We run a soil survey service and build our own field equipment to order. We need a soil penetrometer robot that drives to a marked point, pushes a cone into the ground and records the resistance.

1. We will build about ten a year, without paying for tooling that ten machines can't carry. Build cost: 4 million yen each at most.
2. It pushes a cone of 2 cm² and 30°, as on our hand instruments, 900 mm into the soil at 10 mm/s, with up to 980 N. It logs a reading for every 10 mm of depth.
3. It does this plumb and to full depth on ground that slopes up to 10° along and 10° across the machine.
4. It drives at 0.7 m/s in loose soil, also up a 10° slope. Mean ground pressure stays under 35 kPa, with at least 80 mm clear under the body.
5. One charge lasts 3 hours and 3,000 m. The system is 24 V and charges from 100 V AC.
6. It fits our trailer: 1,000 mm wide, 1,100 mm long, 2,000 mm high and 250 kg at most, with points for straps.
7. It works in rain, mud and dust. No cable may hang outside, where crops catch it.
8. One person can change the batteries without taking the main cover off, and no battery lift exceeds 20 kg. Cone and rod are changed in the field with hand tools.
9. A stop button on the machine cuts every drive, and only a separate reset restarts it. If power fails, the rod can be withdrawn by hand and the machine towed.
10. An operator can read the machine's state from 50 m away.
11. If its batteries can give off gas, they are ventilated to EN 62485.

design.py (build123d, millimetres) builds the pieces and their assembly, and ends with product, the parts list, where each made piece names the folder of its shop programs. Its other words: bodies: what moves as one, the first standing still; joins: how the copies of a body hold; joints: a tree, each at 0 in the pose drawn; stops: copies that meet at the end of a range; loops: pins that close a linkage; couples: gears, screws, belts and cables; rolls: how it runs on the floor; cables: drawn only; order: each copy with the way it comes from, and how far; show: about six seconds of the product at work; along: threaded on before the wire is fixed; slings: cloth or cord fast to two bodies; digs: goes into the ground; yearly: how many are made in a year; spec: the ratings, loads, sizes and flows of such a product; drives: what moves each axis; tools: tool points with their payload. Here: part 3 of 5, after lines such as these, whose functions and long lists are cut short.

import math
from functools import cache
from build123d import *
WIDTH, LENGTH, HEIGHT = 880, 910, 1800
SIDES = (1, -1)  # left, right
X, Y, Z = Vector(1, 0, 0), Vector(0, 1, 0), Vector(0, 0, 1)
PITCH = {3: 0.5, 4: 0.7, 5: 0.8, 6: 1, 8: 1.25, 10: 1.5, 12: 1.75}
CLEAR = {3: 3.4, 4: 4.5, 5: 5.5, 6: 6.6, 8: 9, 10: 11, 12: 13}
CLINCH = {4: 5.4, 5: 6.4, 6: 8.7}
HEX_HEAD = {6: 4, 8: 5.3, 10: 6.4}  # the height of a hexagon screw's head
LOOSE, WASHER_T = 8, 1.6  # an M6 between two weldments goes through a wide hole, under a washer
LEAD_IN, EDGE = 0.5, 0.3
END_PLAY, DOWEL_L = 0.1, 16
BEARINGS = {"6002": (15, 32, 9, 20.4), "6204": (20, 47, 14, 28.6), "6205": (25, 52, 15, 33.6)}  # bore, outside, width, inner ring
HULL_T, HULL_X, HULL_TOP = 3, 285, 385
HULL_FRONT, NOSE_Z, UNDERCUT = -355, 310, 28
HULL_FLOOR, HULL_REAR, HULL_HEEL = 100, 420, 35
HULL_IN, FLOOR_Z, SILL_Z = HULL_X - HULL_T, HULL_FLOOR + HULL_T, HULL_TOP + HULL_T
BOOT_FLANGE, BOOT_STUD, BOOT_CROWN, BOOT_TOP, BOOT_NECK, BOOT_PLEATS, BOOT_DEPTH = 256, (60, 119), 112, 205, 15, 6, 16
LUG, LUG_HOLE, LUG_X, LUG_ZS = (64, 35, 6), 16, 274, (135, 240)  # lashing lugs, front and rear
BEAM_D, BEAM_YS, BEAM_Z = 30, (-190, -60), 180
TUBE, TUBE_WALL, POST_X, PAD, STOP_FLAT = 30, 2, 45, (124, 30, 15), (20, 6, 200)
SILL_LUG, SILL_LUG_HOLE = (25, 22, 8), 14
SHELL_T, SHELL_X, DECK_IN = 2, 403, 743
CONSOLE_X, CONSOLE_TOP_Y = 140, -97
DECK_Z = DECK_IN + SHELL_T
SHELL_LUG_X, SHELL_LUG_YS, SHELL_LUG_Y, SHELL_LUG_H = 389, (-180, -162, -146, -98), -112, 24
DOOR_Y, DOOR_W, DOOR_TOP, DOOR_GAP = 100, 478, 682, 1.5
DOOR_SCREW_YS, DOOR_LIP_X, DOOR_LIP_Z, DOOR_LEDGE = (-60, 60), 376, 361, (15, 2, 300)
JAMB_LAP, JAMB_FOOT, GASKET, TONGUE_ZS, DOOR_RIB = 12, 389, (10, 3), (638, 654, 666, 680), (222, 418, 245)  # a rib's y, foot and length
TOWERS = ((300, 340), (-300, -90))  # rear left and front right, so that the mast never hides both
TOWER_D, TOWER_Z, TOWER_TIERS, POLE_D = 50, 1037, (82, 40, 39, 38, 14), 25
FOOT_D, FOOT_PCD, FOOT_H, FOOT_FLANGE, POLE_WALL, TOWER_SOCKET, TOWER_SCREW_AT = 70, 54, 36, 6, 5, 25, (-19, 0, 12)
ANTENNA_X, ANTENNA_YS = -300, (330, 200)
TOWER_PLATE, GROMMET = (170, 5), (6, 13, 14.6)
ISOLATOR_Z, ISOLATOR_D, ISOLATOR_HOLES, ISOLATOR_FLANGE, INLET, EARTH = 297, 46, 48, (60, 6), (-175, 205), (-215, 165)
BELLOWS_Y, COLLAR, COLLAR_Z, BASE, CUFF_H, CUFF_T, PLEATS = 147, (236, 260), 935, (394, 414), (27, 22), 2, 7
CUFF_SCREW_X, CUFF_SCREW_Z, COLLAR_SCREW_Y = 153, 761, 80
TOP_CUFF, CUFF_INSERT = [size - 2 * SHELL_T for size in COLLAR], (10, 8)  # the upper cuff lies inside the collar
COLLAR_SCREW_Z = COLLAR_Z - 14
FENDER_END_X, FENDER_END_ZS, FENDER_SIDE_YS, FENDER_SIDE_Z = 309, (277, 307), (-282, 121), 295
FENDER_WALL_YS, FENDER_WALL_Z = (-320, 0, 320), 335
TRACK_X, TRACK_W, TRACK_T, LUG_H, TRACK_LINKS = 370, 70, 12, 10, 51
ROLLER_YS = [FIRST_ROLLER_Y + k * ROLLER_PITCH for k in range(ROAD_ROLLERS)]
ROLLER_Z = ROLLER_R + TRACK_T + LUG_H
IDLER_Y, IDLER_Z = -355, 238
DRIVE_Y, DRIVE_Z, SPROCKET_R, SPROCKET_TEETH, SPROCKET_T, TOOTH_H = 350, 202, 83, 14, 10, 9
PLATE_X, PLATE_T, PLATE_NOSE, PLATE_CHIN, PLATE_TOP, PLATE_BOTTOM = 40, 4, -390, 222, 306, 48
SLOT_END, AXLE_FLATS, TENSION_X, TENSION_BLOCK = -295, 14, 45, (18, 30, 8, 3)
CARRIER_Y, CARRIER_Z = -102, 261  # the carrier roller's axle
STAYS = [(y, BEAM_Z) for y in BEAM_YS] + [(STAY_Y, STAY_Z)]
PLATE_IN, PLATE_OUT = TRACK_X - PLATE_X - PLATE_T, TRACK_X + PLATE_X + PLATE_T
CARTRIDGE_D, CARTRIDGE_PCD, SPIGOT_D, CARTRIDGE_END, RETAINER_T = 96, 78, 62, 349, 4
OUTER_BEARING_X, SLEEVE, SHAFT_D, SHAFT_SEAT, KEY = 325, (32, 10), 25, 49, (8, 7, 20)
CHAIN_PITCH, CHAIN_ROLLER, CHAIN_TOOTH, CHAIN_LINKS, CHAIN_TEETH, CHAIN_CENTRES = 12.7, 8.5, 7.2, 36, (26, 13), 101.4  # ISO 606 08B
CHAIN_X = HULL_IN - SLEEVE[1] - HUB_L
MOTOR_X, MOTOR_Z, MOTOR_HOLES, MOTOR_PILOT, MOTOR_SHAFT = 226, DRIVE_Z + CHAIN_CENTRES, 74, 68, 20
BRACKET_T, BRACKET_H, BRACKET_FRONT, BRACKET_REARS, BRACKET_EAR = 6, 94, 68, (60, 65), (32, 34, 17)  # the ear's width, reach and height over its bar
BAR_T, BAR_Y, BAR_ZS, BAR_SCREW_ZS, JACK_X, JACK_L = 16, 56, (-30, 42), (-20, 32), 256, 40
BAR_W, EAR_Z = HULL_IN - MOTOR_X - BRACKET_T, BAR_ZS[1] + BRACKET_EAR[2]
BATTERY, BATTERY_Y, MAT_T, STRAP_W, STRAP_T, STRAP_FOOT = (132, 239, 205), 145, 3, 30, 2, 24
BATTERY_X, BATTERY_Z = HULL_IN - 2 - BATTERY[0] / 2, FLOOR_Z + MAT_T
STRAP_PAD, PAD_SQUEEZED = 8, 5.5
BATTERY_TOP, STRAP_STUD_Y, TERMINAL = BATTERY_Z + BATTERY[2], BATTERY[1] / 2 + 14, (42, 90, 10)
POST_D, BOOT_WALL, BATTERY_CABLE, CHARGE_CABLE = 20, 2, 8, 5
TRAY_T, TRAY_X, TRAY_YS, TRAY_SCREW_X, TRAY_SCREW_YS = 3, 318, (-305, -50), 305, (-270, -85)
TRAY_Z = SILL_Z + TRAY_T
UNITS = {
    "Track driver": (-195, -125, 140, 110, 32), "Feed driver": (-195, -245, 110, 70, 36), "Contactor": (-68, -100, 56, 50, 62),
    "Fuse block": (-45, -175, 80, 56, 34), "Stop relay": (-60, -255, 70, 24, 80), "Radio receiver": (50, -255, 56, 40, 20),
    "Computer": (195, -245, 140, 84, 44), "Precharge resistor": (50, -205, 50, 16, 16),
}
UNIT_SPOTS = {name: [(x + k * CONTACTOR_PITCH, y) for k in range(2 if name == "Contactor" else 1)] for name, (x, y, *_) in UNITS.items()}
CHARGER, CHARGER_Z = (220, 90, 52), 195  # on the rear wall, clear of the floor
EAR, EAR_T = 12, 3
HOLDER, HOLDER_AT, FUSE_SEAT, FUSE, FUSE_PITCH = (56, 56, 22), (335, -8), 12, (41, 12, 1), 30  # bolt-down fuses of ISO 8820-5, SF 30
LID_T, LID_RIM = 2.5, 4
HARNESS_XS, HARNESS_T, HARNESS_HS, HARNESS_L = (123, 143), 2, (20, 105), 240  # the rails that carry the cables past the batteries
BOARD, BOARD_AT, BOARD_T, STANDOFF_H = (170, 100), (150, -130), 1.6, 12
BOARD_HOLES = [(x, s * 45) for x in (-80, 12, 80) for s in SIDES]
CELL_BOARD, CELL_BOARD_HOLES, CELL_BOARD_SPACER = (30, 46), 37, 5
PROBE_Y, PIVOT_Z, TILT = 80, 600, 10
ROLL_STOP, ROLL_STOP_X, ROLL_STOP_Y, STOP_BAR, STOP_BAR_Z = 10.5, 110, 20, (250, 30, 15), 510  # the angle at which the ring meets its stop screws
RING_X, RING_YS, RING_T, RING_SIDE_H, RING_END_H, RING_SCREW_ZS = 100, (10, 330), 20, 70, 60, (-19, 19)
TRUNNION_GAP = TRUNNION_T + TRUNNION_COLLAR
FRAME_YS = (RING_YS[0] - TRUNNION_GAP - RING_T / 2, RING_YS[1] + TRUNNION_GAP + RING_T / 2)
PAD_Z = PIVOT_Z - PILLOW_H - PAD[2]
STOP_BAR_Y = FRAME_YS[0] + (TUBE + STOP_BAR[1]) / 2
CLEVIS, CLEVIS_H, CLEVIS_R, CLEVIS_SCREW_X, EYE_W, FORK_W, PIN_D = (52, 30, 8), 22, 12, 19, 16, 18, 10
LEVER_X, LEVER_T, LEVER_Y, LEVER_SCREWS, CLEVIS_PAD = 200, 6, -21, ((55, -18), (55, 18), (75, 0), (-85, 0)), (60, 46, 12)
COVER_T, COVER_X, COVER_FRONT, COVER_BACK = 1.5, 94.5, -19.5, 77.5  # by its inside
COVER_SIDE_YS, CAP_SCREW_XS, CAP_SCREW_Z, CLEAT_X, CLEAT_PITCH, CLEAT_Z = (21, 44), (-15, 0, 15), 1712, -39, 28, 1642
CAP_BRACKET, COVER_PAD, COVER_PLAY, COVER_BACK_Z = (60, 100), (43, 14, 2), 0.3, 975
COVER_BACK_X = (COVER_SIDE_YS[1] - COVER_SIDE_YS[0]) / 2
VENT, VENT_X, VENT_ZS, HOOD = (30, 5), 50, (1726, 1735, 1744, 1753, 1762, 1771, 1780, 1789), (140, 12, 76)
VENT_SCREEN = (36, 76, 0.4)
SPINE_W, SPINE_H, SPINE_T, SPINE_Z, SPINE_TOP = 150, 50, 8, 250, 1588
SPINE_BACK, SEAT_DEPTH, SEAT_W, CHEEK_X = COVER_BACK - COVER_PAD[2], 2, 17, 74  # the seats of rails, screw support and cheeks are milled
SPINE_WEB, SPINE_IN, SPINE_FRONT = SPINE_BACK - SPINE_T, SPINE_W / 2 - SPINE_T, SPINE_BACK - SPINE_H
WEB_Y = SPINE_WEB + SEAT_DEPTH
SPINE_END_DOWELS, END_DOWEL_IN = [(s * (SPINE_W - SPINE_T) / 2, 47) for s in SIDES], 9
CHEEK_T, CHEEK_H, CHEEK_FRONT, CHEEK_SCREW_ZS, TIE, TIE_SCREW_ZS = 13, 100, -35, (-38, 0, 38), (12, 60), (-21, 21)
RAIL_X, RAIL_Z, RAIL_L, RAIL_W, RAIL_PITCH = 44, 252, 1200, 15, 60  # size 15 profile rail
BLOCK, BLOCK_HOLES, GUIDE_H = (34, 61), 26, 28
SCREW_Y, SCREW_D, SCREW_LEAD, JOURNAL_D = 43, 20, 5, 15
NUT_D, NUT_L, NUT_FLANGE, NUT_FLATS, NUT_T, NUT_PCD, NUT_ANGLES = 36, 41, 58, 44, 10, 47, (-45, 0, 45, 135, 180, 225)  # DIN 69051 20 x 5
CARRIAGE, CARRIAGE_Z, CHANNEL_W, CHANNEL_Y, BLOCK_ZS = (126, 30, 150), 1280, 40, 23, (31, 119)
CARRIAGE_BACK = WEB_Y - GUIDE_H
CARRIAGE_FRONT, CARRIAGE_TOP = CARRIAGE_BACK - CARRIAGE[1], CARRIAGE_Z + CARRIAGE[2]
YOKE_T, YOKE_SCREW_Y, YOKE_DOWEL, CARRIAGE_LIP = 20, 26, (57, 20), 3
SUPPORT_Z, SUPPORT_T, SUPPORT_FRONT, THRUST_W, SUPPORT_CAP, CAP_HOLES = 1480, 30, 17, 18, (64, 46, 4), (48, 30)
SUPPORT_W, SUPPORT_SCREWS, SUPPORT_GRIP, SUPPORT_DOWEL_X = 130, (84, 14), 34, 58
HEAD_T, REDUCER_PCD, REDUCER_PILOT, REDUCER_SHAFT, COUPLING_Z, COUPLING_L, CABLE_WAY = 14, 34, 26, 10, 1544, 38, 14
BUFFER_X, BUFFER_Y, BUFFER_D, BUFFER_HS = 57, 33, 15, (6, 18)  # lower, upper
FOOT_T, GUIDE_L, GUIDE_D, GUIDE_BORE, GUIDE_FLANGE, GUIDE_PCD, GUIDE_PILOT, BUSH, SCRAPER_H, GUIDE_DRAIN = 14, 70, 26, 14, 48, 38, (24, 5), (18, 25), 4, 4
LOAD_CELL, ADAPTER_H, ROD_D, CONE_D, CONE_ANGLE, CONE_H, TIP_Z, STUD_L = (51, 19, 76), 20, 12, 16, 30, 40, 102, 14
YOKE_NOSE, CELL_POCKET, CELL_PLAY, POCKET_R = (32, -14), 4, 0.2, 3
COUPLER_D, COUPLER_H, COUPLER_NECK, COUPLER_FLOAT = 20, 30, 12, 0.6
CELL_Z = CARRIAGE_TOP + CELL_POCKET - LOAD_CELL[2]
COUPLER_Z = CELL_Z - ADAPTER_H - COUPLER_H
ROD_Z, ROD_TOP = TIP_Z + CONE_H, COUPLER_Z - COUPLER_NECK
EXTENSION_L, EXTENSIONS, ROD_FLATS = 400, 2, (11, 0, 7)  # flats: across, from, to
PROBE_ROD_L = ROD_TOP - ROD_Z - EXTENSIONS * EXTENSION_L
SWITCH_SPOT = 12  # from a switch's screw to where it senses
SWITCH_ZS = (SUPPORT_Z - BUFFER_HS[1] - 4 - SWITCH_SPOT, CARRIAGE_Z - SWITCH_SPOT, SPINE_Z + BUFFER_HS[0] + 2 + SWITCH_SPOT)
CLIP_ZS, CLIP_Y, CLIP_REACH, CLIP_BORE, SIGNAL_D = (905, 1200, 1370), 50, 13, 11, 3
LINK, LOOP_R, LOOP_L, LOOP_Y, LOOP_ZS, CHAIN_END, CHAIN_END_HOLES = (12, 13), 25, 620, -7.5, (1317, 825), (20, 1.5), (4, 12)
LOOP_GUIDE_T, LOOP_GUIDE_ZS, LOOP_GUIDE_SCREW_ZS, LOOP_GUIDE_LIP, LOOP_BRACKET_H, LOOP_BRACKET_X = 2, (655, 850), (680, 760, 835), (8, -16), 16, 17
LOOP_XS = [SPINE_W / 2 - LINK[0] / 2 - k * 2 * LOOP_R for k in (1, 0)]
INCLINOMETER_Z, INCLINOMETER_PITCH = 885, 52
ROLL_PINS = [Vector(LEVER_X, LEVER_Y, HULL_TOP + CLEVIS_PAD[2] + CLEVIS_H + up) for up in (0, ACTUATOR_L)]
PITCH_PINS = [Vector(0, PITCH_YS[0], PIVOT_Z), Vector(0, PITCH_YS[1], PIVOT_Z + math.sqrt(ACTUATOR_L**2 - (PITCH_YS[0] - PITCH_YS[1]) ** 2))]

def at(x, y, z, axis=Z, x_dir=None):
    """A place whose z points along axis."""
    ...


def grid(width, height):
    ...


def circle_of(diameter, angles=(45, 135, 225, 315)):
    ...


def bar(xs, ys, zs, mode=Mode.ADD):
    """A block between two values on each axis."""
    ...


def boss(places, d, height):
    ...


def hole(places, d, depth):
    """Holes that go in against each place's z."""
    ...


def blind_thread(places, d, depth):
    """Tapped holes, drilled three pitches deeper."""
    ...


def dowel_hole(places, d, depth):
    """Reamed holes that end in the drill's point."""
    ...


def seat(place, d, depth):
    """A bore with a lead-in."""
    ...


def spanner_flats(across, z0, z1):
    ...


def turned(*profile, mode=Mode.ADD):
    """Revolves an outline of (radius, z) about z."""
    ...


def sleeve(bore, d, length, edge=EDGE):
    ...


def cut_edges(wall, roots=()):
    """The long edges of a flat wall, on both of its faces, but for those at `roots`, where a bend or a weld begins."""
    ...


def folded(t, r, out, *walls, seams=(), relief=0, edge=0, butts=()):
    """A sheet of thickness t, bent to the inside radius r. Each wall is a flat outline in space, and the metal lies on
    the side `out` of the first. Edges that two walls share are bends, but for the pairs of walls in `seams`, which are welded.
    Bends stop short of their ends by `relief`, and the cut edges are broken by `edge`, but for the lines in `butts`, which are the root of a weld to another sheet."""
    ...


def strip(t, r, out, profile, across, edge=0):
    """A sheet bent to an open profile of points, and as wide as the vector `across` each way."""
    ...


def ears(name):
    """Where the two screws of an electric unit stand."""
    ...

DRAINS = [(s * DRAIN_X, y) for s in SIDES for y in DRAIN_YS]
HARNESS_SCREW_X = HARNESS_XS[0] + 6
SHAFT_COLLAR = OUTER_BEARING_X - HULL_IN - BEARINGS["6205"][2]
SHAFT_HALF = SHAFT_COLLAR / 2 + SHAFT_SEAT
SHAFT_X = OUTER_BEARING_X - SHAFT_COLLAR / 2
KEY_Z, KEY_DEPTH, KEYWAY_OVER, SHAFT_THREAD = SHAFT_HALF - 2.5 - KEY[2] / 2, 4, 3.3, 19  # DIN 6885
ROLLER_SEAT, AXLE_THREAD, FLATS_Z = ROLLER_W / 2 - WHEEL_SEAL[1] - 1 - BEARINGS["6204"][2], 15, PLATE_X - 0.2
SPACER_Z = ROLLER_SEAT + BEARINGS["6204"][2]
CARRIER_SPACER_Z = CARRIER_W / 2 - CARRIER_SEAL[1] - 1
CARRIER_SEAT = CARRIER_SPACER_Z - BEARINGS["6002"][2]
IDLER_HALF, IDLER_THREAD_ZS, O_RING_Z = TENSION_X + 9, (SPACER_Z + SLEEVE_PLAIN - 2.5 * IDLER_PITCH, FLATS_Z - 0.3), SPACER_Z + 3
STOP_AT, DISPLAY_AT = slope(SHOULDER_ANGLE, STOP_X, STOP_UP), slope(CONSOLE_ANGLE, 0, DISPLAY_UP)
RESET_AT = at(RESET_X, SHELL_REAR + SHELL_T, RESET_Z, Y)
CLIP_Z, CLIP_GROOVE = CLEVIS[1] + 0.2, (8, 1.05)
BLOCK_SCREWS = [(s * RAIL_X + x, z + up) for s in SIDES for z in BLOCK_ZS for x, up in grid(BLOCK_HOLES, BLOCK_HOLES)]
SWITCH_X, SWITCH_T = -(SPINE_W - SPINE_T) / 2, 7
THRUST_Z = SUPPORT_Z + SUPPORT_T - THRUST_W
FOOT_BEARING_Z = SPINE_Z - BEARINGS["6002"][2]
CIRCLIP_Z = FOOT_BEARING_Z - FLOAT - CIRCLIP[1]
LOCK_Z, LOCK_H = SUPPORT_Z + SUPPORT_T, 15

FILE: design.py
def make_guide_tube():
    """z = 0 is its lower end, which takes the scraper. A bush in each end holds the rod square, so that it buckles only at 3400 N. The room between them drains under the boot."""
    r, flange, bush, bore = GUIDE_D / 2, GUIDE_FLANGE / 2, BUSH[0] / 2, GUIDE_BORE / 2
    pilot, top = GUIDE_PILOT[0] / 2 - 0.03, GUIDE_L + GUIDE_PILOT[1]
    with BuildPart() as part:
        turned((bush + LEAD_IN, 0), (r - 1, 0), (r, 1), (r, GUIDE_L - 6), (flange, GUIDE_L - 6), (flange, GUIDE_L), (pilot, GUIDE_L), (pilot, top - LEAD_IN), (pilot - LEAD_IN, top),
               (bush + LEAD_IN, top), (bush, top - LEAD_IN), (bush, top - BUSH[1]), (bore, top - BUSH[1]), (bore, BUSH[1] + SCRAPER_H), (bush, BUSH[1] + SCRAPER_H), (bush, LEAD_IN))
        hole([(x, y, GUIDE_L) for x, y in circle_of(GUIDE_PCD)], CLEAR[4], 6)
        hole([at(s * r, 0, SCRAPER_H + BUSH[1] + GUIDE_DRAIN / 2 + 0.5, X * s) for s in SIDES], GUIDE_DRAIN, r - bore + 1)
    return part.part


def make_guide_bush():
    return sleeve(ROD_D + 0.2, BUSH[0] + 0.08, BUSH[1], 0.5)


def make_scraper():
    with BuildPart() as part:
        turned((ROD_D / 2, -2), (7, -2), (8, 0), (BUSH[0] / 2 + 0.05, 0), (BUSH[0] / 2 + 0.05, SCRAPER_H), (6.6, SCRAPER_H), (ROD_D / 2, -1))
    return part.part


def make_buffer(height):
    with BuildPart() as part:
        turned((0, -6), (2, -6), (2, 0), (BUFFER_D / 2, 0), (BUFFER_D / 2, height - 1), (BUFFER_D / 2 - 1, height), (0, height))
    return part.part


CELL_BOARD_ZS = [CARRIAGE[2] / 2 + s * CELL_BOARD_HOLES / 2 for s in SIDES]


def make_carriage():
    """The left guide blocks lie against the lip on its back."""
    width, thick, height = CARRIAGE
    with BuildPart() as part:
        bar((-width / 2, width / 2), (CARRIAGE_FRONT, CARRIAGE_BACK), (0, height))
        bar((RAIL_X + BLOCK[0] / 2, width / 2), (CARRIAGE_BACK, CARRIAGE_BACK + CARRIAGE_LIP), (0, height))
        bar((-CHANNEL_W / 2, CHANNEL_W / 2), (CHANNEL_Y, CARRIAGE_BACK), (0, height), Mode.SUBTRACT)
        hole([at(x, CARRIAGE_FRONT, z, -Y) for x, z in BLOCK_SCREWS], CLEAR[4], thick)
        hole([at(x, CARRIAGE_FRONT, z, -Y) for x, z in BLOCK_SCREWS], 8, thick - 20.5)
        blind_thread([(s * RAIL_X, YOKE_SCREW_Y, height) for s in SIDES], 8, 16)
        dowel_hole([(s * YOKE_DOWEL[0], YOKE_DOWEL[1], height) for s in SIDES], 4, DOWEL_L / 2 + 2)
        blind_thread([at(RAIL_X, CARRIAGE_FRONT, z, -Y) for z in CELL_BOARD_ZS], 3, 7)
        blind_thread([at(LOOP_BRACKET_X, CARRIAGE_FRONT, LOOP_ZS[0] + z - CARRIAGE_Z, -Y) for z in CHAIN_END_HOLES], 3, 7)
    return part.part


POCKET = [size + CELL_PLAY for size in LOAD_CELL[:2]]


def make_thrust_yoke():
    """Leads the thrust from the ball nut to the load cell. A pocket under its nose centres the cell to 0.1 and keys it to 0.25 degrees, so that its live end stays clear of the carriage."""
    arm = CARRIAGE[0] / 2
    half = [YOKE_NOSE, (YOKE_NOSE[0], CARRIAGE_FRONT), (arm, CARRIAGE_FRONT), (arm, CARRIAGE_BACK), (33, CARRIAGE_BACK), (33, SPINE_WEB - 2)]
    with BuildPart() as part:
        with BuildSketch() as outline:
            Polygon(*half, *[(-x, y) for x, y in reversed(half)], align=None)
            fillet(outline.vertices(), 5.5)
        extrude(amount=YOKE_T)
        seat(Pos(0, SCREW_Y, YOKE_T), NUT_D, YOKE_T)
        hole([(x, SCREW_Y + y, YOKE_T) for x, y in circle_of(NUT_PCD, NUT_ANGLES)], 6, YOKE_T)
        with BuildSketch():
            Rectangle(*POCKET)
            with Locations(*grid(POCKET[0], POCKET[1] - 2 * POCKET_R)):  # the cutter runs out past each corner
                Circle(POCKET_R)
        extrude(amount=CELL_POCKET, mode=Mode.SUBTRACT)
        hole([(0, 0, YOKE_T)], CLEAR[12], YOKE_T)
        hole([(s * YOKE_DOWEL[0], YOKE_DOWEL[1], YOKE_T) for s in SIDES], 4, YOKE_T)
        hole([(s * RAIL_X, YOKE_SCREW_Y, YOKE_T) for s in SIDES], CLEAR[8], YOKE_T)
        hole([(s * RAIL_X, YOKE_SCREW_Y, YOKE_T) for s in SIDES], 14, 8.5)
    return part.part


def make_load_cell():
    """An S beam, M12 at both ends."""
    width, thick, height = LOAD_CELL
    with BuildPart() as part:
        bar((-width / 2, width / 2), (-thick / 2, thick / 2), (0, height))
        for s in SIDES:
            bar((-s * 14, s * width), (-thick, thick), (height / 2 + s * 14, height / 2 + s * 19), Mode.SUBTRACT)
        hole([at(0, thick / 2, height / 2, Y)], 18, 5)
        hole([(0, 0, height), at(0, 0, 0, -Z)], 12, 19)
    return part.part


def stud(d, z, way):
    """A threaded stud from the shoulder at z, with its relief and chamfer."""
    r, root, relief = d / 2, d / 2 - 0.8 * PITCH[d], 2 * PITCH[d]
    turned(*[(radius, z + way * up) for radius, up in [(0, 0), (root, 0), (root, relief), (r, relief), (r, STUD_L - PITCH[d]), (r - PITCH[d], STUD_L), (0, STUD_L)]])


ADAPTER_FLATS, CONE_FLATS = (17, 0, 12), (10, CONE_H - 7, CONE_H)  # across, from, to


def make_rod_adapter():
    with BuildPart() as part:
        turned((0, 0), (9, 0), (10, 1), (10, ADAPTER_H - 1), (9, ADAPTER_H), (0, ADAPTER_H))
        stud(8, 0, -1)
        stud(12, ADAPTER_H, 1)
        spanner_flats(*ADAPTER_FLATS)
    return part.part


COUPLER_HEAD, COUPLER_THREAD = (14, 3, 11), STUD_L + 2  # the floating head: across, from, to


def make_rod_coupler():
    """The housing of a self-aligning coupler; z = 0 is its underside. Its stud floats 0.6 each way and tips 4 degrees, so that the bushes alone set the rod's line."""
    r, (head, low, high) = COUPLER_D / 2, COUPLER_HEAD
    room = head / 2 + COUPLER_FLOAT
    with BuildPart() as part:
        turned((5.5, 0), (r - 1, 0), (r, 1), (r, COUPLER_H - 1), (r - 1, COUPLER_H), (0, COUPLER_H), (0, high), (room, high), (room, low), (5.5, low))
        hole([(0, 0, COUPLER_H)], 8, COUPLER_THREAD)
        spanner_flats(ADAPTER_FLATS[0], COUPLER_H - ADAPTER_FLATS[2], COUPLER_H)
    return part.part


def make_coupler_stud():
    r, (head, low, high) = ROD_D / 2, COUPLER_HEAD
    with BuildPart() as part:
        turned((0, -COUPLER_NECK), (r, -COUPLER_NECK), (r, -2), (4.5, -2), (4.5, low), (head / 2, low), (head / 2, high - 2), (head / 4, high), (0, high))
        stud(8, -COUPLER_NECK, -1)
        spanner_flats(CONE_FLATS[0], 2 - COUPLER_NECK, -2)
    return part.part


def rod_length(length):
    """A length of the rod, tapped at its top. All that passes the scraper is plain and round, and the lengths butt with square edges; they are screwed up with a soft-jawed clamp."""
    boss([(0, 0, 0)], ROD_D, length)
    blind_thread([(0, 0, length)], 8, STUD_L + 3)


def make_probe_rod():
    """The lowest length, which takes the cone. The flats by which it is held for that stay under the scraper, even with the carriage on its upper buffers."""
    with BuildPart() as part:
        rod_length(PROBE_ROD_L)
        blind_thread([at(0, 0, 0, -Z)], 8, STUD_L + 3)
        spanner_flats(*ROD_FLATS)
    return part.part


def make_extension_rod():
    """The rod is changed length by length, over a hole one spade deep."""
    with BuildPart() as part:
        rod_length(EXTENSION_L)
        stud(8, 0, -1)
    return part.part


CONE_TIP = 0.2
CONE_BASE = (CONE_D / 2 - CONE_TIP) / math.tan(math.radians(CONE_ANGLE / 2))
CONE_SHOULDER = CONE_BASE + 1.5


def make_cone():
    """2 cm2 at its base, 30 degrees at its point."""
    with BuildPart() as part:
        turned((0, 0), (CONE_TIP, 0), (CONE_D / 2, CONE_BASE), (CONE_D / 2, CONE_SHOULDER), (ROD_D / 2, CONE_SHOULDER), (ROD_D / 2, CONE_H), (0, CONE_H))
        stud(8, CONE_H, 1)
        spanner_flats(*CONE_FLATS)
    return part.part


def make_feed_switch():
    """A flat proximity switch on the spine's edge, about its screw."""
    with BuildPart() as part:
        bar((-6, 6), (-8, SWITCH_SPOT + 7), (0, SWITCH_T))
        Hole(CLEAR[3] / 2)
    return part.part


def make_inclinometer():
    with BuildPart() as part:
        with BuildSketch():
            RectangleRounded(INCLINOMETER_PITCH + 12, 36, 4)
        extrude(amount=EAR_T)
        bar((-19, 19), (-18, 18), (EAR_T, 22))
        hole([(s * INCLINOMETER_PITCH / 2, 0, EAR_T) for s in SIDES], CLEAR[4], EAR_T)
    return part.part


def make_cable_clip(bore):
    """A P clip about its screw; the cable runs along x."""
    with BuildPart() as part:
        bar((-5, 5), (-CLIP_REACH, 6), (0, 2))
        boss([at(-5, -CLIP_REACH, bore / 2 + 1.5, X)], bore + 3, 10)
        hole([at(5, -CLIP_REACH, bore / 2 + 1.5, X)], bore, 10)
        hole([(0, 0, 2)], CLEAR[4], 2)
    return part.part


def make_chain_end():
    """An end link of the energy chain, with its floor on z = 0 and the chain toward -x. The cable is tied to the comb at its far end."""
    (height, width), (length, wall) = LINK, CHAIN_END
    with BuildPart() as part:
        bar((0, length), (-width / 2, width / 2), (0, height))
        bar((0, length), (wall - width / 2, width / 2 - wall), (wall, height), Mode.SUBTRACT)
        bar((length - 3, length), (-width / 2, width / 2), (0, (height - SIGNAL_D) / 2))
        hole([(x, 0, wall) for x in CHAIN_END_HOLES], CLEAR[3], wall)
    return part.part


def make_chain_bracket():
    """Holds the energy chain's moving end in front of the carriage; z = 0 is its lower edge."""
    x, middle = LOOP_XS[0] + LINK[0] / 2 + LOOP_GUIDE_T, LOOP_BRACKET_H / 2
    with BuildPart() as part:
        add(strip(LOOP_GUIDE_T, LOOP_GUIDE_T, -Y, [(LOOP_BRACKET_X - 5, CARRIAGE_FRONT, middle), (x, CARRIAGE_FRONT, middle), (x, LOOP_Y - LINK[1] / 2, middle)], Z * middle))
        hole([at(LOOP_BRACKET_X, CARRIAGE_FRONT, z, Y) for z in CHAIN_END_HOLES], CLEAR[3], LOOP_GUIDE_T)
        hole([at(x, LOOP_Y, z, X) for z in CHAIN_END_HOLES], 3, LOOP_GUIDE_T)
    return part.part


def make_chain_guide():
    """Holds the energy chain's fixed end beside the spine; its lip keeps the loop from swinging while the robot drives. z = 0 is its lower edge."""
    x, (lip_x, lip_y), middle = SPINE_W / 2, LOOP_GUIDE_LIP, (LOOP_GUIDE_ZS[1] - LOOP_GUIDE_ZS[0]) / 2
    side = lambda y, zs: [at(x + LOOP_GUIDE_T, y, z - LOOP_GUIDE_ZS[0], X) for z in zs]
    with BuildPart() as part:
        add(strip(LOOP_GUIDE_T, LOOP_GUIDE_T, X, [(x, CLIP_Y + 10, middle), (x, lip_y, middle), (lip_x, lip_y, middle)], Z * middle))
        hole(side(CLIP_Y, LOOP_GUIDE_SCREW_ZS), CLEAR[4], LOOP_GUIDE_T)
        hole(side(LOOP_Y, [LOOP_ZS[1] + z for z in CHAIN_END_HOLES]), 3, LOOP_GUIDE_T)
    return part.part

def make_cable_cleat():
    """A saddle that squeezes the feed motor's cable against the cover."""
    with BuildPart() as part:
        bar((-CLEAT_PITCH / 2 - 6, CLEAT_PITCH / 2 + 6), (-7, 7), (0, 13))
        hole([at(0, 7, 3.6, Y)], 8, 14)
        bar((-4, 4), (-7, 7), (0, 3.6), Mode.SUBTRACT)
        hole([at(s * CLEAT_PITCH / 2, 0, 0, -Z) for s in SIDES], 4, 10)
    return part.part


COVER_TOP = HEIGHT - COVER_T


def make_mast_cover(edge=EDGE):
    """Front and sides; z = 0 is the collar."""
    height = COVER_TOP - COLLAR_Z
    outline = [(-COVER_X, COVER_BACK), (-COVER_X, COVER_FRONT), (COVER_X, COVER_FRONT), (COVER_X, COVER_BACK)]
    front = [(x, CAP_SCREW_Z) for x in CAP_SCREW_XS] + [(CLEAT_X + s * CLEAT_PITCH / 2, CLEAT_Z) for s in SIDES]
    with BuildPart() as part:
        add(strip(COVER_T, COVER_T, -X, [(x, y, height / 2) for x, y in outline], Z * height / 2, edge))
        hole([at(x, COVER_FRONT, z - COLLAR_Z, Y) for x, z in front], CLEAR[4], COVER_T)
        hole([at(s * COVER_X, y, SPINE_TOP + HEAD_T / 2 - COLLAR_Z, -X * s) for s in SIDES for y in COVER_SIDE_YS], CLEAR[4], COVER_T)
    return part.part


def make_cover_pad():
    """Stands the cover off the mast at its screws, so that it slides on with room to spare."""
    with BuildPart() as part:
        with BuildSketch():
            RectangleRounded(*COVER_PAD[:2], 3)
        extrude(amount=COVER_PAD[2])
        hole([(s * COVER_BACK_X, 0, COVER_PAD[2]) for s in SIDES], CLEAR[5], COVER_PAD[2])
    return part.part


def make_mast_back(edge=EDGE):
    """Its slots at the robot's highest point, 13.8 cm2 clear of their screens' wire, let out the batteries' hydrogen (EN 62485 asks 6.7, so half the mesh may clog)."""
    with BuildPart() as part:
        bar((-COVER_X - COVER_T, COVER_X + COVER_T), (0, COVER_TOP - COLLAR_Z), (0, COVER_T))
        if edge:
            chamfer(cut_edges(part.part), edge)
        hole([(x, CAP_SCREW_Z - COLLAR_Z, COVER_T) for x in CAP_SCREW_XS], CLEAR[4], COVER_T)
        hole([(s * COVER_BACK_X, COVER_BACK_Z - COLLAR_Z, COVER_T) for s in SIDES], CLEAR[5], COVER_T)
        with BuildSketch():
            with Locations(*[(s * VENT_X, z - COLLAR_Z) for s in SIDES for z in VENT_ZS]):
                SlotOverall(*VENT)
        extrude(amount=COVER_T, mode=Mode.SUBTRACT)
    return part.part


def make_vent_screen():
    """Stuck inside the vents against dust and insects. Its mesh isn't drawn"""
    with BuildPart() as part:
        with BuildSketch():
            RectangleRounded(*VENT_SCREEN[:2], 3)
        extrude(amount=VENT_SCREEN[2])
    return part.part


def make_mast_cap():
    """Lies on the cover's edges, bedded in sealant. Its rear lip keeps the rain off the vents."""
    x, front, back, (width, reach, drop) = COVER_X + COVER_T, COVER_FRONT - COVER_T, COVER_BACK + COVER_T, HOOD
    half = [(x, front), (x, back), (width / 2, back), (width / 2, back + reach)]
    lip = [(s * width / 2, back + reach, z) for s, z in ((1, 0), (-1, 0), (-1, -drop), (1, -drop))]
    with BuildPart() as part:
        add(folded(COVER_T, COVER_T, Z, [(a, y, 0) for a, y in half + [(-a, y) for a, y in reversed(half)]], lip))
        fillet(part.edges().filter_by(Axis.Z).filter_by(lambda edge: abs(edge.center().X) > COVER_X), 2)
    return part.part


def make_cap_bracket():
    """Welded under the cap, at z = 0; its legs lie against the cover and take three screws each."""
    width, leg = CAP_BRACKET
    profile = [(0, COVER_FRONT, -leg), (0, COVER_FRONT, 0), (0, COVER_BACK, 0), (0, COVER_BACK, -leg)]
    with BuildPart() as part:
        add(strip(COVER_T, COVER_T, Y, profile, X * width / 2))
        hole([at(x, y, CAP_SCREW_Z - COVER_TOP, way) for x in CAP_SCREW_XS for y, way in ((COVER_FRONT, -Y), (COVER_BACK, Y))], CLINCH[4], COVER_T)
    return part.part


def make_collar(edge=EDGE):
    """A tray, upside down, whose rim laps over the bellows' upper cuff and sheds the mast's rain outside it; z = 0 is its top."""
    corners = [(i * TOP_CUFF[0] / 2, j * TOP_CUFF[1] / 2) for i, j in ((1, 1), (-1, 1), (-1, -1), (1, -1))]
    rims = [[(*a, -SHELL_T), (*b, -SHELL_T), (*b, -CUFF_H[1]), (*a, -CUFF_H[1])] for a, b in zip(corners, corners[1:] + corners[:1])]
    with BuildPart() as part:
        add(folded(SHELL_T, SHELL_T, Z, [(x, y, -SHELL_T) for x, y in corners], *rims, seams=[(1, 2), (2, 3), (3, 4), (1, 4)], edge=edge))
        with BuildSketch():
            with Locations((0, PROBE_Y - BELLOWS_Y + (COVER_FRONT + COVER_BACK) / 2)):
                RectangleRounded(2 * COVER_X + 0.6, COVER_BACK - COVER_FRONT + 0.6, 2)
        extrude(amount=-SHELL_T, mode=Mode.SUBTRACT)
        hole([at(s * COLLAR[0] / 2, k * COLLAR_SCREW_Y, COLLAR_SCREW_Z - COLLAR_Z, X * s) for s in SIDES for k in SIDES], CLEAR[4], SHELL_T)
    return part.part


# ---------------------------------------------------------------- batteries and electrics
def make_battery():
    width, length, height = BATTERY
    with BuildPart() as part:
        with BuildSketch():
            RectangleRounded(width, length, 6)
        extrude(amount=height)
        with BuildSketch(Plane.XY.offset(height)):  # the recess in which its handle lies folded
            with Locations((-40, 0)):
                RectangleRounded(44, 130, 8)
            with Locations((-44, 0)):
                Rectangle(14, 130, mode=Mode.SUBTRACT)
        extrude(amount=-14, mode=Mode.SUBTRACT)
        boss([(TERMINAL[0], s * TERMINAL[1], height) for s in SIDES], POST_D, TERMINAL[2])
        hole([(TERMINAL[0], s * TERMINAL[1], height + TERMINAL[2]) for s in SIDES], 6, 12)
    return part.part


def make_terminal_boot():
    """Threaded on its cable, and stretched over post, lug and screw down to the battery's top, at z = 0. One is lifted at a time."""
    r, room = POST_D / 2, TERMINAL[2] + HEX_HEAD[6] + 1
    with BuildPart() as part:
        turned((r + 0.3, 0), (r + BOOT_WALL, 0), (r + BOOT_WALL, room), (r, room + BOOT_WALL), (BATTERY_CABLE / 2, room + BOOT_WALL), (BATTERY_CABLE / 2, room), (r - 0.2, room), (r - 0.2, 1))
    return part.part


FUSE_ENDS = [(s * FUSE_PITCH / 2, 0) for s in SIDES]
FUSE_YS = [s * FUSE_PITCH / 2 for s in SIDES]  # main, charge
FUSE_CABLES = [(0, -1, BATTERY_CABLE), (0, 1, BATTERY_CABLE), (1, 1, CHARGE_CABLE)]  # way, end, diameter


def make_fuse():
    length, width, thick = FUSE
    with BuildPart() as part:
        with BuildSketch():
            RectangleRounded(length, width, 3)
        extrude(amount=thick)
        bar((-8, 8), (-width / 2, width / 2), (thick, 7))
        hole([(x, y, thick) for x, y in FUSE_ENDS], CLEAR[5], thick)
    return part.part


def make_fuse_holder():
    """An insulating block with a sunk way for each fuse. The two inner inserts are one bar; each outer one stands alone. The cables leave through notches, under the lid."""
    length, width, height = HOLDER
    with BuildPart() as part:
        eared_case(*HOLDER)
        with Locations(*[(0, y, height) for y in FUSE_YS]):
            Box(length - 6, FUSE[1] + 6, 2 * (height - FUSE_SEAT), mode=Mode.SUBTRACT)
        for way, end, d in FUSE_CABLES:
            bar((0, end * length / 2), (FUSE_YS[way] - d / 2 - 0.5, FUSE_YS[way] + d / 2 + 0.5), (FUSE_SEAT, height), Mode.SUBTRACT)
        hole([(x, y, FUSE_SEAT) for x, _ in FUSE_ENDS for y in FUSE_YS], 5, 9)
        hole([(0, 0, height)], 4, 9)
    return part.part


def make_fuse_lid():
    """Covers both fuses and their screws; z = 0 is the holder's top, and its rim laps over the two sides that have no cables."""
    length, width, _ = HOLDER
    with BuildPart() as part:
        with BuildSketch(Plane.XY.offset(-LID_RIM)):
            RectangleRounded(length, width + 2 * LID_T, 2)
        extrude(amount=LID_RIM + LID_T)
        bar((-length, length), (-width / 2 - 0.2, width / 2 + 0.2), (-LID_RIM, 0), Mode.SUBTRACT)
        hole([(0, 0, LID_T)], CLEAR[4], LID_T)
    return part.part


def make_harness_rail():
    """Lies across both cross tubes at z = 0. The cables are tied to its upright, between the mast's swing and the way out of the battery."""
    width, (low, high), half = HARNESS_XS[1] - HARNESS_XS[0], HARNESS_HS, (FRAME_YS[1] - FRAME_YS[0]) / 2
    end = half + TUBE / 2
    side = [(end, 0), (end, low), (HARNESS_L / 2 + 20, low), (HARNESS_L / 2, high)]
    upright = [(0, y, z) for y, z in side + [(-y, z) for y, z in reversed(side)]]
    with BuildPart() as part:
        add(folded(HARNESS_T, HARNESS_T, -X, upright, [(0, -end, 0), (0, end, 0), (-width, end, 0), (-width, -end, 0)]))
        hole([(HARNESS_SCREW_X - HARNESS_XS[1], s * half, HARNESS_T) for s in SIDES], CLEAR[4], HARNESS_T)
        with BuildSketch(Plane.YZ):
            with Locations((0, (low + high) / 2)), GridLocations(100, 22, 3, 4):
                SlotOverall(10, 5)
        extrude(amount=-HARNESS_T, mode=Mode.SUBTRACT)
    return part.part


def make_battery_mat():
    with BuildPart() as part:
        with BuildSketch():
            RectangleRounded(BATTERY[0] - 8, BATTERY[1] - 8, 8)
        extrude(amount=MAT_T)
    return part.part


def make_strap_pad():
    """Takes up the battery's tolerance; the strap squeezes it by 30%."""
    with BuildPart() as part:
        with BuildSketch():
            RectangleRounded(STRAP_W, BATTERY[1] - 20, 4)
        extrude(amount=STRAP_PAD)
    return part.part


def make_battery_strap():
    """z = 0 is the hull's floor. It is coated, and lies on the battery's middle, 17 from the posts whichever way round that stands."""
    half = [(BATTERY[1] / 2 + STRAP_T + STRAP_FOOT, 0), (BATTERY[1] / 2 + STRAP_T, 0), (BATTERY[1] / 2 + STRAP_T, BATTERY_TOP + PAD_SQUEEZED - FLOOR_Z)]
    with BuildPart() as part:
        add(strip(STRAP_T, STRAP_T, Z, [(0, y, z) for y, z in half + [(-y, z) for y, z in reversed(half)]], X * STRAP_W / 2))
        hole([(0, s * STRAP_STUD_Y, STRAP_T) for s in SIDES], CLEAR[6], STRAP_T)
    return part.part


BOARD_POSTS = [(BOARD_AT[0] + x, BOARD_AT[1] + y) for x, y in BOARD_HOLES]


def make_tray():
    """Lies across the sills, stiffened by a lip at each edge; z = 0 is its underside."""
    profile = [(0, TRAY_YS[0], 22), (0, TRAY_YS[0], 0), (0, TRAY_YS[1], 0), (0, TRAY_YS[1], 22)]
    with BuildPart() as part:
        add(strip(TRAY_T, TRAY_T, Y, profile, X * TRAY_X))
        hole([(s * TRAY_SCREW_X, y, TRAY_T) for s in SIDES for y in TRAY_SCREW_YS], LOOSE, TRAY_T)
        hole([(x, y, TRAY_T) for name in UNITS for x, y in ears(name)], CLINCH[4], TRAY_T)
        hole([(x, y, TRAY_T) for x, y in BOARD_POSTS], 4.2, TRAY_T)
    return part.part


def eared_case(length, width, height):
    with BuildSketch() as base:
        RectangleRounded(length + 2 * EAR, min(width, 60), 3)
    extrude(base.sketch, EAR_T)
    with BuildSketch() as case:
        RectangleRounded(length, width, 3)
    extrude(case.sketch, height)
    hole([(s * (length + EAR) / 2, 0, EAR_T) for s in SIDES], CLEAR[4], EAR_T)


def make_unit(name):
    """A bought electric unit: a case on a base with two ears; drivers, computer and charger have fins."""
    length, width, height = CHARGER if name == "Charger" else UNITS[name][2:]
    with BuildPart() as part:
        eared_case(length, width, height)
        if length > 100:
            with Locations((0, 0, height)), GridLocations(10, 0, length // 10 - 2, 1):
                Box(6, width - 30, 14, mode=Mode.SUBTRACT)
    return part.part


def bare_board(size, holes):
    with BuildPart() as part:
        with BuildSketch():
            Rectangle(*size)
            with Locations(*holes):
                Circle(1.6, mode=Mode.SUBTRACT)
        extrude(amount=BOARD_T)
    return part.part


def make_control_board():
    return bare_board(BOARD, BOARD_HOLES)


def make_load_cell_board():
    return bare_board(CELL_BOARD, [(0, s * CELL_BOARD_HOLES / 2) for s in SIDES])


def make_board_spacer():
    return sleeve(3.2, 6, CELL_BOARD_SPACER, 0.2)


# ---------------------------------------------------------------- where each copy stands; left before right
def across(s, x, y, z, way=1):
    """A place on side s whose z points outward (way = -1: inward) and whose x points up."""
    return at(s * x, y, z, X * (s * way))


def sideways(x):
    """For pieces that are drawn with the robot's y and z as x and y."""
    return at(x, 0, 0, X, Y)


def on_mast(x, y, z, axis=Z, x_dir=None):
    return at(x, PROBE_Y + y, z, axis, x_dir)


def both(x, y=DRIVE_Y, z=DRIVE_Z, way=1):
    return [across(s, x, y, z, way) for s in SIDES]


def on_each(places, spots):
    """Copies at the same spots of each place; a spot is a point or a place."""
    return [place * (spot if isinstance(spot, Location) else Pos(*spot)) for place in places for spot in spots]


def pattern(points, z, axis=Z):
    return [at(x, y, z, axis) for x, y in points]


WHEELS = [(IDLER_Y, IDLER_Z), *[(y, ROLLER_Z) for y in ROLLER_YS]]
WHEEL_AT = [at(s * TRACK_X, y, z, X) for s in SIDES for y, z in WHEELS]
SIDE_WHEELS = len(WHEELS)
IDLER_AT, ROAD_AT = WHEEL_AT[::SIDE_WHEELS], [place for n, place in enumerate(WHEEL_AT) if n % SIDE_WHEELS]
CARRIER_AT = [at(s * TRACK_X, CARRIER_Y, CARRIER_Z, X) for s in SIDES]
SHAFT_AT, MOTOR_AT = both(SHAFT_X), both(MOTOR_X, z=MOTOR_Z)
HUB_AT = both(OUTER_BEARING_X + BEARINGS["6205"][2] + SLEEVE[1])
ends = lambda z: [at(0, 0, -z, -Z), at(0, 0, z)]  # a pair, facing away from the middle
TRUNNION_AT = [at(0, RING_YS[0], PIVOT_Z, -Y), at(0, RING_YS[1], PIVOT_Z, Y), *both(RING_X - TRUNNION_GAP, PROBE_Y, PIVOT_Z)]
CLEVIS_AT = [Pos(ROLL_PINS[0] - Z * CLEVIS_H), at(*ROLL_PINS[1] + Z * CLEVIS_H, -Z, -X), at(*PITCH_PINS[0] + Y * CLEVIS_H, -Y, Z), at(*PITCH_PINS[1] - Y * CLEVIS_H, Y, Z)]
PITCH_WAY = (PITCH_PINS[1] - PITCH_PINS[0]).normalized()
ACTUATOR_AT = [Pos(ROLL_PINS[0]), at(*PITCH_PINS[0], PITCH_WAY, X.cross(PITCH_WAY))]
CHEEK_AT = [at(s * CHEEK_X, PROBE_Y, PIVOT_Z, X * s, -Z * s) for s in SIDES]
BATTERY_AT = [at(s * BATTERY_X, BATTERY_Y, BATTERY_Z, Z, X * s) for s in SIDES]
TERMINAL_AT = on_each(BATTERY_AT, [(TERMINAL[0], k * TERMINAL[1], BATTERY[2] + TERMINAL[2]) for k in (-1, 1)])  # plus, minus of each
DOOR_AT = [at(0, DOOR_Y, 0, Z, X * s) for s in SIDES]
TOWER_AT, COLLAR_AT, BELLOWS_AT = pattern(TOWERS, TOWER_Z), Pos(0, BELLOWS_Y, COLLAR_Z), Pos(0, BELLOWS_Y, DECK_Z)
ISOLATOR_AT, INLET_AT = at(0, HULL_REAR, ISOLATOR_Z, Y), at(INLET[0], HULL_REAR, INLET[1], Y)
UNDERCUT_OUT = Vector(0, -math.cos(math.radians(UNDERCUT)), -math.sin(math.radians(UNDERCUT)))
LUG_BASES = [(HULL_FRONT + (NOSE_Z - LUG_ZS[0]) * math.tan(math.radians(UNDERCUT)), LUG_ZS[0], UNDERCUT_OUT), (HULL_REAR, LUG_ZS[1], Y)]
CHARGER_AT, EARTH_AT = at(0, HULL_REAR - HULL_T, CHARGER_Z, -Y), at(EARTH[0], HULL_REAR - HULL_T, EARTH[1], -Y)
FUSE_AT = [Pos(HOLDER_AT[0], HOLDER_AT[1] + y, SILL_Z + FUSE_SEAT) for y in FUSE_YS]
LOOP_END_AT = [on_mast(x + LINK[0] / 2, LOOP_Y, z, -X) for x, z in zip(LOOP_XS, LOOP_ZS)]
SIGNAL_CLIP_AT = on_mast(SPINE_W / 2 + LOOP_GUIDE_T, CLIP_Y, LOOP_GUIDE_SCREW_ZS[-1], X, -Z)
ANTENNA_AT = [Pos(ANTENNA_X, y, DECK_Z) for y in ANTENNA_YS]
CLIP_AT = [on_mast(-SPINE_W / 2, CLIP_Y, z, -X, Z) for z in CLIP_ZS]
SWITCH_AT = [on_mast(SWITCH_X, SPINE_FRONT, z, -Y, X if z > PIVOT_Z else -X) for z in SWITCH_ZS]
CLEAT_AT, INCLINOMETER_AT = on_mast(CLEAT_X, COVER_FRONT, CLEAT_Z, Y), on_mast(0, SPINE_BACK, INCLINOMETER_Z, Y)
# Foot, head, screw support and yoke each sit on a round dowel at the left, on the side of the guiding rail, and on a diamond pin at the right
END_PIN_AT = [on_mast(x, y, z - way.Z * END_DOWEL_IN, way) for z, way in ((SPINE_Z, -Z), (SPINE_TOP, Z)) for x, y in SPINE_END_DOWELS]
SUPPORT_PIN_AT = [on_mast(s * SUPPORT_DOWEL_X, SPINE_BACK, SUPPORT_Z + SUPPORT_T / 2, -Y) for s in SIDES]
YOKE_PIN_AT = [on_mast(s * YOKE_DOWEL[0], YOKE_DOWEL[1], CARRIAGE_TOP - DOWEL_L / 2) for s in SIDES]
CELL_BOARD_AT = on_mast(RAIL_X, CARRIAGE_FRONT - CELL_BOARD_SPACER, CARRIAGE_Z + CARRIAGE[2] / 2, -Y)
YOKE_TOP, HEAD_TOP, FOOT_Z = CARRIAGE_TOP + YOKE_T, SPINE_TOP + HEAD_T, SPINE_Z - FOOT_T
GUIDE_Z = FOOT_Z - GUIDE_L

PLACES = {
    **{name: [Pos()] for name in ("Hull pan", "Hull side left", "Hull side right", "Fender left", "Fender right", "Fender nose left", "Fender nose right", "Shell front", "Shell top", "Shell side left", "Shell side right")},
    "Lashing lug": [at(s * LUG_X - LUG[2] / 2, y, z, X, out.cross(X)) for y, z, out in LUG_BASES for s in SIDES],
    "Sill lug": [place for s in SIDES for place in (at(s * SHELL_LUG_X, SHELL_LUG_Y, SILL_Z, X * s, Y * s), *[at(s * DOOR_LIP_X, DOOR_Y + y, HULL_TOP, X * s, -Y * s) for y in DOOR_SCREW_YS])],
    "Well boot": [Pos(0, PROBE_Y, FLOOR_Z)],
    "Drain plug": pattern(DRAINS, HULL_FLOOR),
    "Hose clip": [at(0, PROBE_Y, BOOT_TOP + 4, Z, -Y)],  # its screw faces the front
    "Track beam": [at(0, y, BEAM_Z, X) for y in BEAM_YS],
    "Cross tube": [at(-HULL_IN, y, HULL_TOP - TUBE / 2, X, -Z) for y in FRAME_YS],
    "Frame post": [Pos(s * POST_X, y, HULL_TOP) for y in FRAME_YS for s in SIDES],
    "Pillow pad": [Pos(0, y, PAD_Z) for y in FRAME_YS],
    "Stop bar": [Pos(0, STOP_BAR_Y, STOP_BAR_Z)],
    "Clevis pad": [Pos(LEVER_X, LEVER_Y, HULL_TOP)],
    "Battery stop": [at(s * (BATTERY_X - BATTERY[0] / 2), BATTERY_Y + s * STOP_FLAT[2] / 2, FLOOR_Z, -Y * s, Z) for s in SIDES],
    "Cartridge": both(HULL_IN),
    "Bearing retainer": both(HULL_IN, way=-1),
    "Drive shaft": SHAFT_AT,
    **{name: on_each(SHAFT_AT, ends(SHAFT_COLLAR / 2)) for name in ("Drive bearing inner", "Drive bearing outer")},
    "Seal sleeve": on_each(SHAFT_AT, ends(SHAFT_COLLAR / 2 + BEARINGS["6205"][2])),
    "Shaft seal": both(CARTRIDGE_END - 7.5),
    "Key": on_each(SHAFT_AT, ends(KEY_Z)),
    "End washer": on_each(SHAFT_AT, ends(SHAFT_HALF + 1)),
    "Sprocket hub": HUB_AT,
    "Sprocket": both(TRACK_X - SPROCKET_T / 2),
    "Chain wheel": both(CHAIN_X),
    "Pinion": both(CHAIN_X, z=MOTOR_Z),
    "Chain": [sideways(s * (CHAIN_X + CHAIN_TOOTH / 2)) * Pos(DRIVE_Y, DRIVE_Z) for s in SIDES],
    "Track motor": [at(s * MOTOR_X, DRIVE_Y, MOTOR_Z, X * s, -Y) for s in SIDES],
    "Track motor shaft": MOTOR_AT,
    **{name: [at(s * MOTOR_X, DRIVE_Y, MOTOR_Z, X * s, Y * s)] for name, s in zip(("Motor bracket", "Motor bracket right"), SIDES)},
    "Pivot bush": both(MOTOR_X + BRACKET_T, DRIVE_Y + BAR_Y, MOTOR_Z, -1),
    "Motor bar": [at(s * (HULL_IN - BAR_W / 2), DRIVE_Y + k * BAR_Y, MOTOR_Z, Z, X * s) for s in SIDES for k in SIDES],
    "Inner plate": [sideways(s * (PLATE_IN + PLATE_T / 2) - PLATE_T / 2) for s in SIDES],
    "Outer plate": [sideways(s * (PLATE_OUT - PLATE_T / 2) - PLATE_T / 2) for s in SIDES],
    "Plate spacer": [across(s, TRACK_X - PLATE_X, y, z) for s in SIDES for y, z in STAYS],
    "Roller": WHEEL_AT,
    "Idler axle": IDLER_AT,
    "Idler sleeve": on_each(IDLER_AT, ends(SPACER_Z)),
    "Idler O-ring": on_each(IDLER_AT, ends(O_RING_Z)),
    "Roller axle": ROAD_AT,
    **{name: on_each(WHEEL_AT, ends(ROLLER_SEAT)) for name in ("Wheel bearing inner", "Wheel bearing outer")},
    "Wheel seal": on_each(WHEEL_AT, ends(SPACER_Z + 0.5)),
    "Axle spacer": on_each(ROAD_AT, ends(SPACER_Z)),
    **{name: CARRIER_AT for name in ("Carrier roller", "Carrier axle")},
    **{name: on_each(CARRIER_AT, ends(CARRIER_SEAT)) for name in ("Carrier bearing inner", "Carrier bearing outer")},
    "Carrier seal": on_each(CARRIER_AT, ends(CARRIER_SPACER_Z + 0.5)),
    "Carrier spacer": on_each(CARRIER_AT, ends(CARRIER_SPACER_Z)),
    "Tension block": [at(s * TRACK_X + k * TENSION_X, PLATE_NOSE - TENSION_BLOCK[2] + TENSION_BLOCK[3], IDLER_Z, Y, X * k) for s in SIDES for k in SIDES],
    "Track": [sideways(s * TRACK_X) for s in SIDES],
    "Fender wall": [Rot(0, 0, angle) for angle in (0, 180)],
    "Fender spacer": [across(s, HULL_X, y, FENDER_WALL_Z) for s in SIDES for y in FENDER_WALL_YS],
    "Fender post": [across(s, PLATE_OUT, y, FENDER_SIDE_Z) for s in SIDES for y in FENDER_SIDE_YS],
    "Console": [DISPLAY_AT],
    "Console cheek": [sideways(s * (CONSOLE_X + SHELL_T / 2) - SHELL_T / 2) for s in SIDES],
    "Side panel": DOOR_AT,
    "Panel tongue": DOOR_AT,
    "Panel ledge": on_each(DOOR_AT, [at(SHELL_X, DOOR_LEDGE[2] / 2, SILL_Z, -Y, Z)]),
    "Panel rib": on_each(DOOR_AT, [at(SHELL_X, k * DOOR_RIB[0], DOOR_RIB[1] + DOOR_RIB[2] * (k < 0), Z * k, -X) for k in SIDES]),
    "Shell lug": [at(0, 0, SILL_Z + SILL_LUG_HOLE, Z * s, X * s) for s in SIDES],
    "Jamb spacer": both(SHELL_X, DOOR_Y, 0, -1),
    "Panel jamb": both(SHELL_X - SHELL_T, DOOR_Y, 0, -1),
    "Panel gasket": both(SHELL_X - SHELL_T, DOOR_Y, 0),
    "Coaming half": [BELLOWS_AT * Rot(0, 0, angle) for angle in (0, 180)],
    "Bellows": [BELLOWS_AT],
    "Tower foot": pattern(TOWERS, DECK_Z),
    **{name: pattern(TOWERS, DECK_IN - TOWER_PLATE[1]) for name in ("Tower plate", "Grommet")},
    "Tower pole": pattern(TOWERS, DECK_Z + FOOT_FLANGE),
    "Tower body": TOWER_AT,
    **{name: on_each(TOWER_AT, [(0, 0, sum(TOWER_TIERS[:n]))]) for n, name in enumerate(("Green lamp", "Amber lamp", "Red lamp", "Tower cap"), 1)},
    "Display": [DISPLAY_AT],
    "Display glass": [DISPLAY_AT],
    "Stop plate": [STOP_AT],
    **{name: [STOP_AT * Pos(0, 0, 1)] for name in ("Stop button", "Stop knob")},
    "Main switch": [ISOLATOR_AT],
    "Reset button": [RESET_AT],
    "Charging inlet": [INLET_AT],
    "Earth lug": [EARTH_AT],
    "Panel nut": [STOP_AT * at(0, 0, -SHELL_T, -Z), INLET_AT * at(0, 0, -HULL_T, -Z), RESET_AT * at(0, 0, -SHELL_T, -Z)],
    "Position antenna": ANTENNA_AT[:1],
    "Radio antenna": ANTENNA_AT[1:],
    "Pillow block": [at(0, y - k * RING_T / 2, PIVOT_Z, Y * k, -X * k) for y, k in zip(FRAME_YS, SIDES)],
    "Ring side": [at(s * (RING_X + RING_T), PROBE_Y, PIVOT_Z, -X * s, Z * s) for s in SIDES],
    "Ring front": [at(0, RING_YS[0] + RING_T, PIVOT_Z, -Y)],
    "Ring rear": [at(0, RING_YS[1] - RING_T, PIVOT_Z, Y)],
    "Trunnion": TRUNNION_AT,
    **{name: on_each(TRUNNION_AT, [(0, 0, TRUNNION_GAP)]) for name in ("Pivot bearing inner", "Pivot bearing outer")},
    "Cradle cheek": CHEEK_AT,
    "Cradle tie": [on_mast(0, CHEEK_FRONT + TIE[0] / 2, PIVOT_Z)],
    "Roll lever": [Pos(0, RING_YS[0], PIVOT_Z)],
    "Clevis": CLEVIS_AT,
    "Clevis pin": on_each(CLEVIS_AT, [at(0, -CLEVIS[1] / 2, CLEVIS_H, Y)]),
    "Pin clip": on_each(CLEVIS_AT, [at(0, CLIP_Z - CLEVIS[1] / 2 + 0.02, CLEVIS_H, Y, -Z)]),
    "Actuator": ACTUATOR_AT,
    "Actuator rod": ACTUATOR_AT,
    "Spine": [on_mast(0, 0, SPINE_Z)],
    "Diamond pin": (END_PIN_AT + YOKE_PIN_AT)[1::2],
    "Support diamond pin": SUPPORT_PIN_AT[1::2],
    "Rail": [on_mast(s * RAIL_X, WEB_Y, RAIL_Z) for s in SIDES],
    "Guide block": [on_mast(s * RAIL_X, WEB_Y, CARRIAGE_Z + z) for s in SIDES for z in BLOCK_ZS],
    "Ball screw": [on_mast(0, SCREW_Y, SPINE_Z)],
    "Ball nut": [on_mast(0, SCREW_Y, YOKE_TOP)],
    **{name: [on_mast(0, SCREW_Y, THRUST_Z + k * THRUST_W / 2) for k in (0, 1)] for name in ("Thrust bearing inner", "Thrust bearing outer")},
    **{name: [on_mast(0, SCREW_Y, FOOT_BEARING_Z)] for name in ("Foot bearing inner", "Foot bearing outer")},
    "Circlip": [on_mast(0, SCREW_Y, CIRCLIP_Z)],
    "Lock nut": [on_mast(0, SCREW_Y, LOCK_Z)],
    "Coupling": [on_mast(0, SCREW_Y, COUPLING_Z)],
    **{name: [on_mast(0, SCREW_Y, HEAD_TOP)] for name in ("Feed motor", "Feed motor shaft")},
    "Screw support": [on_mast(0, 0, SUPPORT_Z)],
    "Support cap": [on_mast(0, SCREW_Y, LOCK_Z)],
    "Mast head": [on_mast(0, 0, SPINE_TOP)],
    "Mast foot": [on_mast(0, 0, FOOT_Z)],

    "Guide tube": [on_mast(0, 0, GUIDE_Z)],
    "Guide bush": [on_mast(0, 0, GUIDE_Z + z) for z in (SCRAPER_H, GUIDE_L + GUIDE_PILOT[1] - BUSH[1])],
    "Scraper": [on_mast(0, 0, GUIDE_Z)],
    "Lower buffer": [on_mast(s * BUFFER_X, BUFFER_Y, SPINE_Z) for s in SIDES],
    "Upper buffer": [on_mast(s * BUFFER_X, BUFFER_Y, SUPPORT_Z, -Z) for s in SIDES],
    "Carriage": [on_mast(0, 0, CARRIAGE_Z)],
    "Thrust yoke": [on_mast(0, 0, CARRIAGE_TOP)],
    "Load cell": [on_mast(0, 0, CELL_Z)],
    "Rod adapter": [on_mast(0, 0, CELL_Z - ADAPTER_H)],
    **{name: [on_mast(0, 0, COUPLER_Z)] for name in ("Rod coupler", "Coupler stud")},
    "Probe rod": [on_mast(0, 0, ROD_Z)],
    "Extension rod": [on_mast(0, 0, ROD_Z + PROBE_ROD_L + k * EXTENSION_L) for k in range(EXTENSIONS)],
    "Cone": [on_mast(0, 0, TIP_Z)],
    "Feed switch": SWITCH_AT,
    "Inclinometer": [INCLINOMETER_AT],
    "Cable clip": CLIP_AT,
    "Signal clip": [SIGNAL_CLIP_AT],
    "Energy chain end": LOOP_END_AT,
    "Chain bracket": [on_mast(0, 0, LOOP_ZS[0])],
    "Chain guide": [on_mast(0, 0, LOOP_GUIDE_ZS[0])],
    "Cable cleat": [CLEAT_AT],
    "Mast cover": [on_mast(0, 0, COLLAR_Z)],
    "Mast back": [on_mast(0, COVER_BACK + COVER_T, COLLAR_Z, -Y)],
    "Vent screen": [on_mast(s * VENT_X, COVER_BACK, sum(VENT_ZS) / len(VENT_ZS), -Y) for s in SIDES],
    "Cover pad": [*[on_mast(s * COVER_X, sum(COVER_SIDE_YS) / 2, SPINE_TOP + HEAD_T / 2, -X * s, Y) for s in SIDES], on_mast(0, COVER_BACK, COVER_BACK_Z, -Y)],
    **{name: [on_mast(0, 0, COVER_TOP)] for name in ("Mast cap", "Cap bracket")},
    "Collar": [COLLAR_AT],
    "Battery": BATTERY_AT,
    **{name: on_each(TERMINAL_AT[k::2], [(0, 0, -TERMINAL[2])]) for k, name in enumerate(("Plus boot", "Minus boot"))},
    "Fuse holder": [Pos(*HOLDER_AT, SILL_Z)],
    "Fuse lid": [Pos(*HOLDER_AT, SILL_Z + HOLDER[2])],
    "Main fuse": FUSE_AT[:1],
    "Charge fuse": FUSE_AT[1:],
    "Harness rail": [at(s * HARNESS_XS[1], sum(FRAME_YS) / 2, HULL_TOP, Z, X * s) for s in SIDES],
    "Battery mat": on_each(BATTERY_AT, [(0, 0, -MAT_T)]),
    "Strap pad": [Pos(s * BATTERY_X, BATTERY_Y, BATTERY_TOP + PAD_SQUEEZED - STRAP_PAD) for s in SIDES],
    "Battery strap": [Pos(s * BATTERY_X, BATTERY_Y, FLOOR_Z) for s in SIDES],
    "Tray": [Pos(0, 0, SILL_Z)],
    **{name: pattern(UNIT_SPOTS[name], TRAY_Z) for name in UNITS},
    "Charger": [CHARGER_AT],
    "Control board": [Pos(*BOARD_AT, SILL_Z + STANDOFF_H)],
    "Load cell board": [CELL_BOARD_AT],
    "Board spacer": on_each([CELL_BOARD_AT], [(0, s * CELL_BOARD_HOLES / 2, -CELL_BOARD_SPACER) for s in SIDES]),
}

FENDER_ENDS = [(s * FENDER_END_X, k, z) for s in SIDES for k in SIDES for z in FENDER_END_ZS]
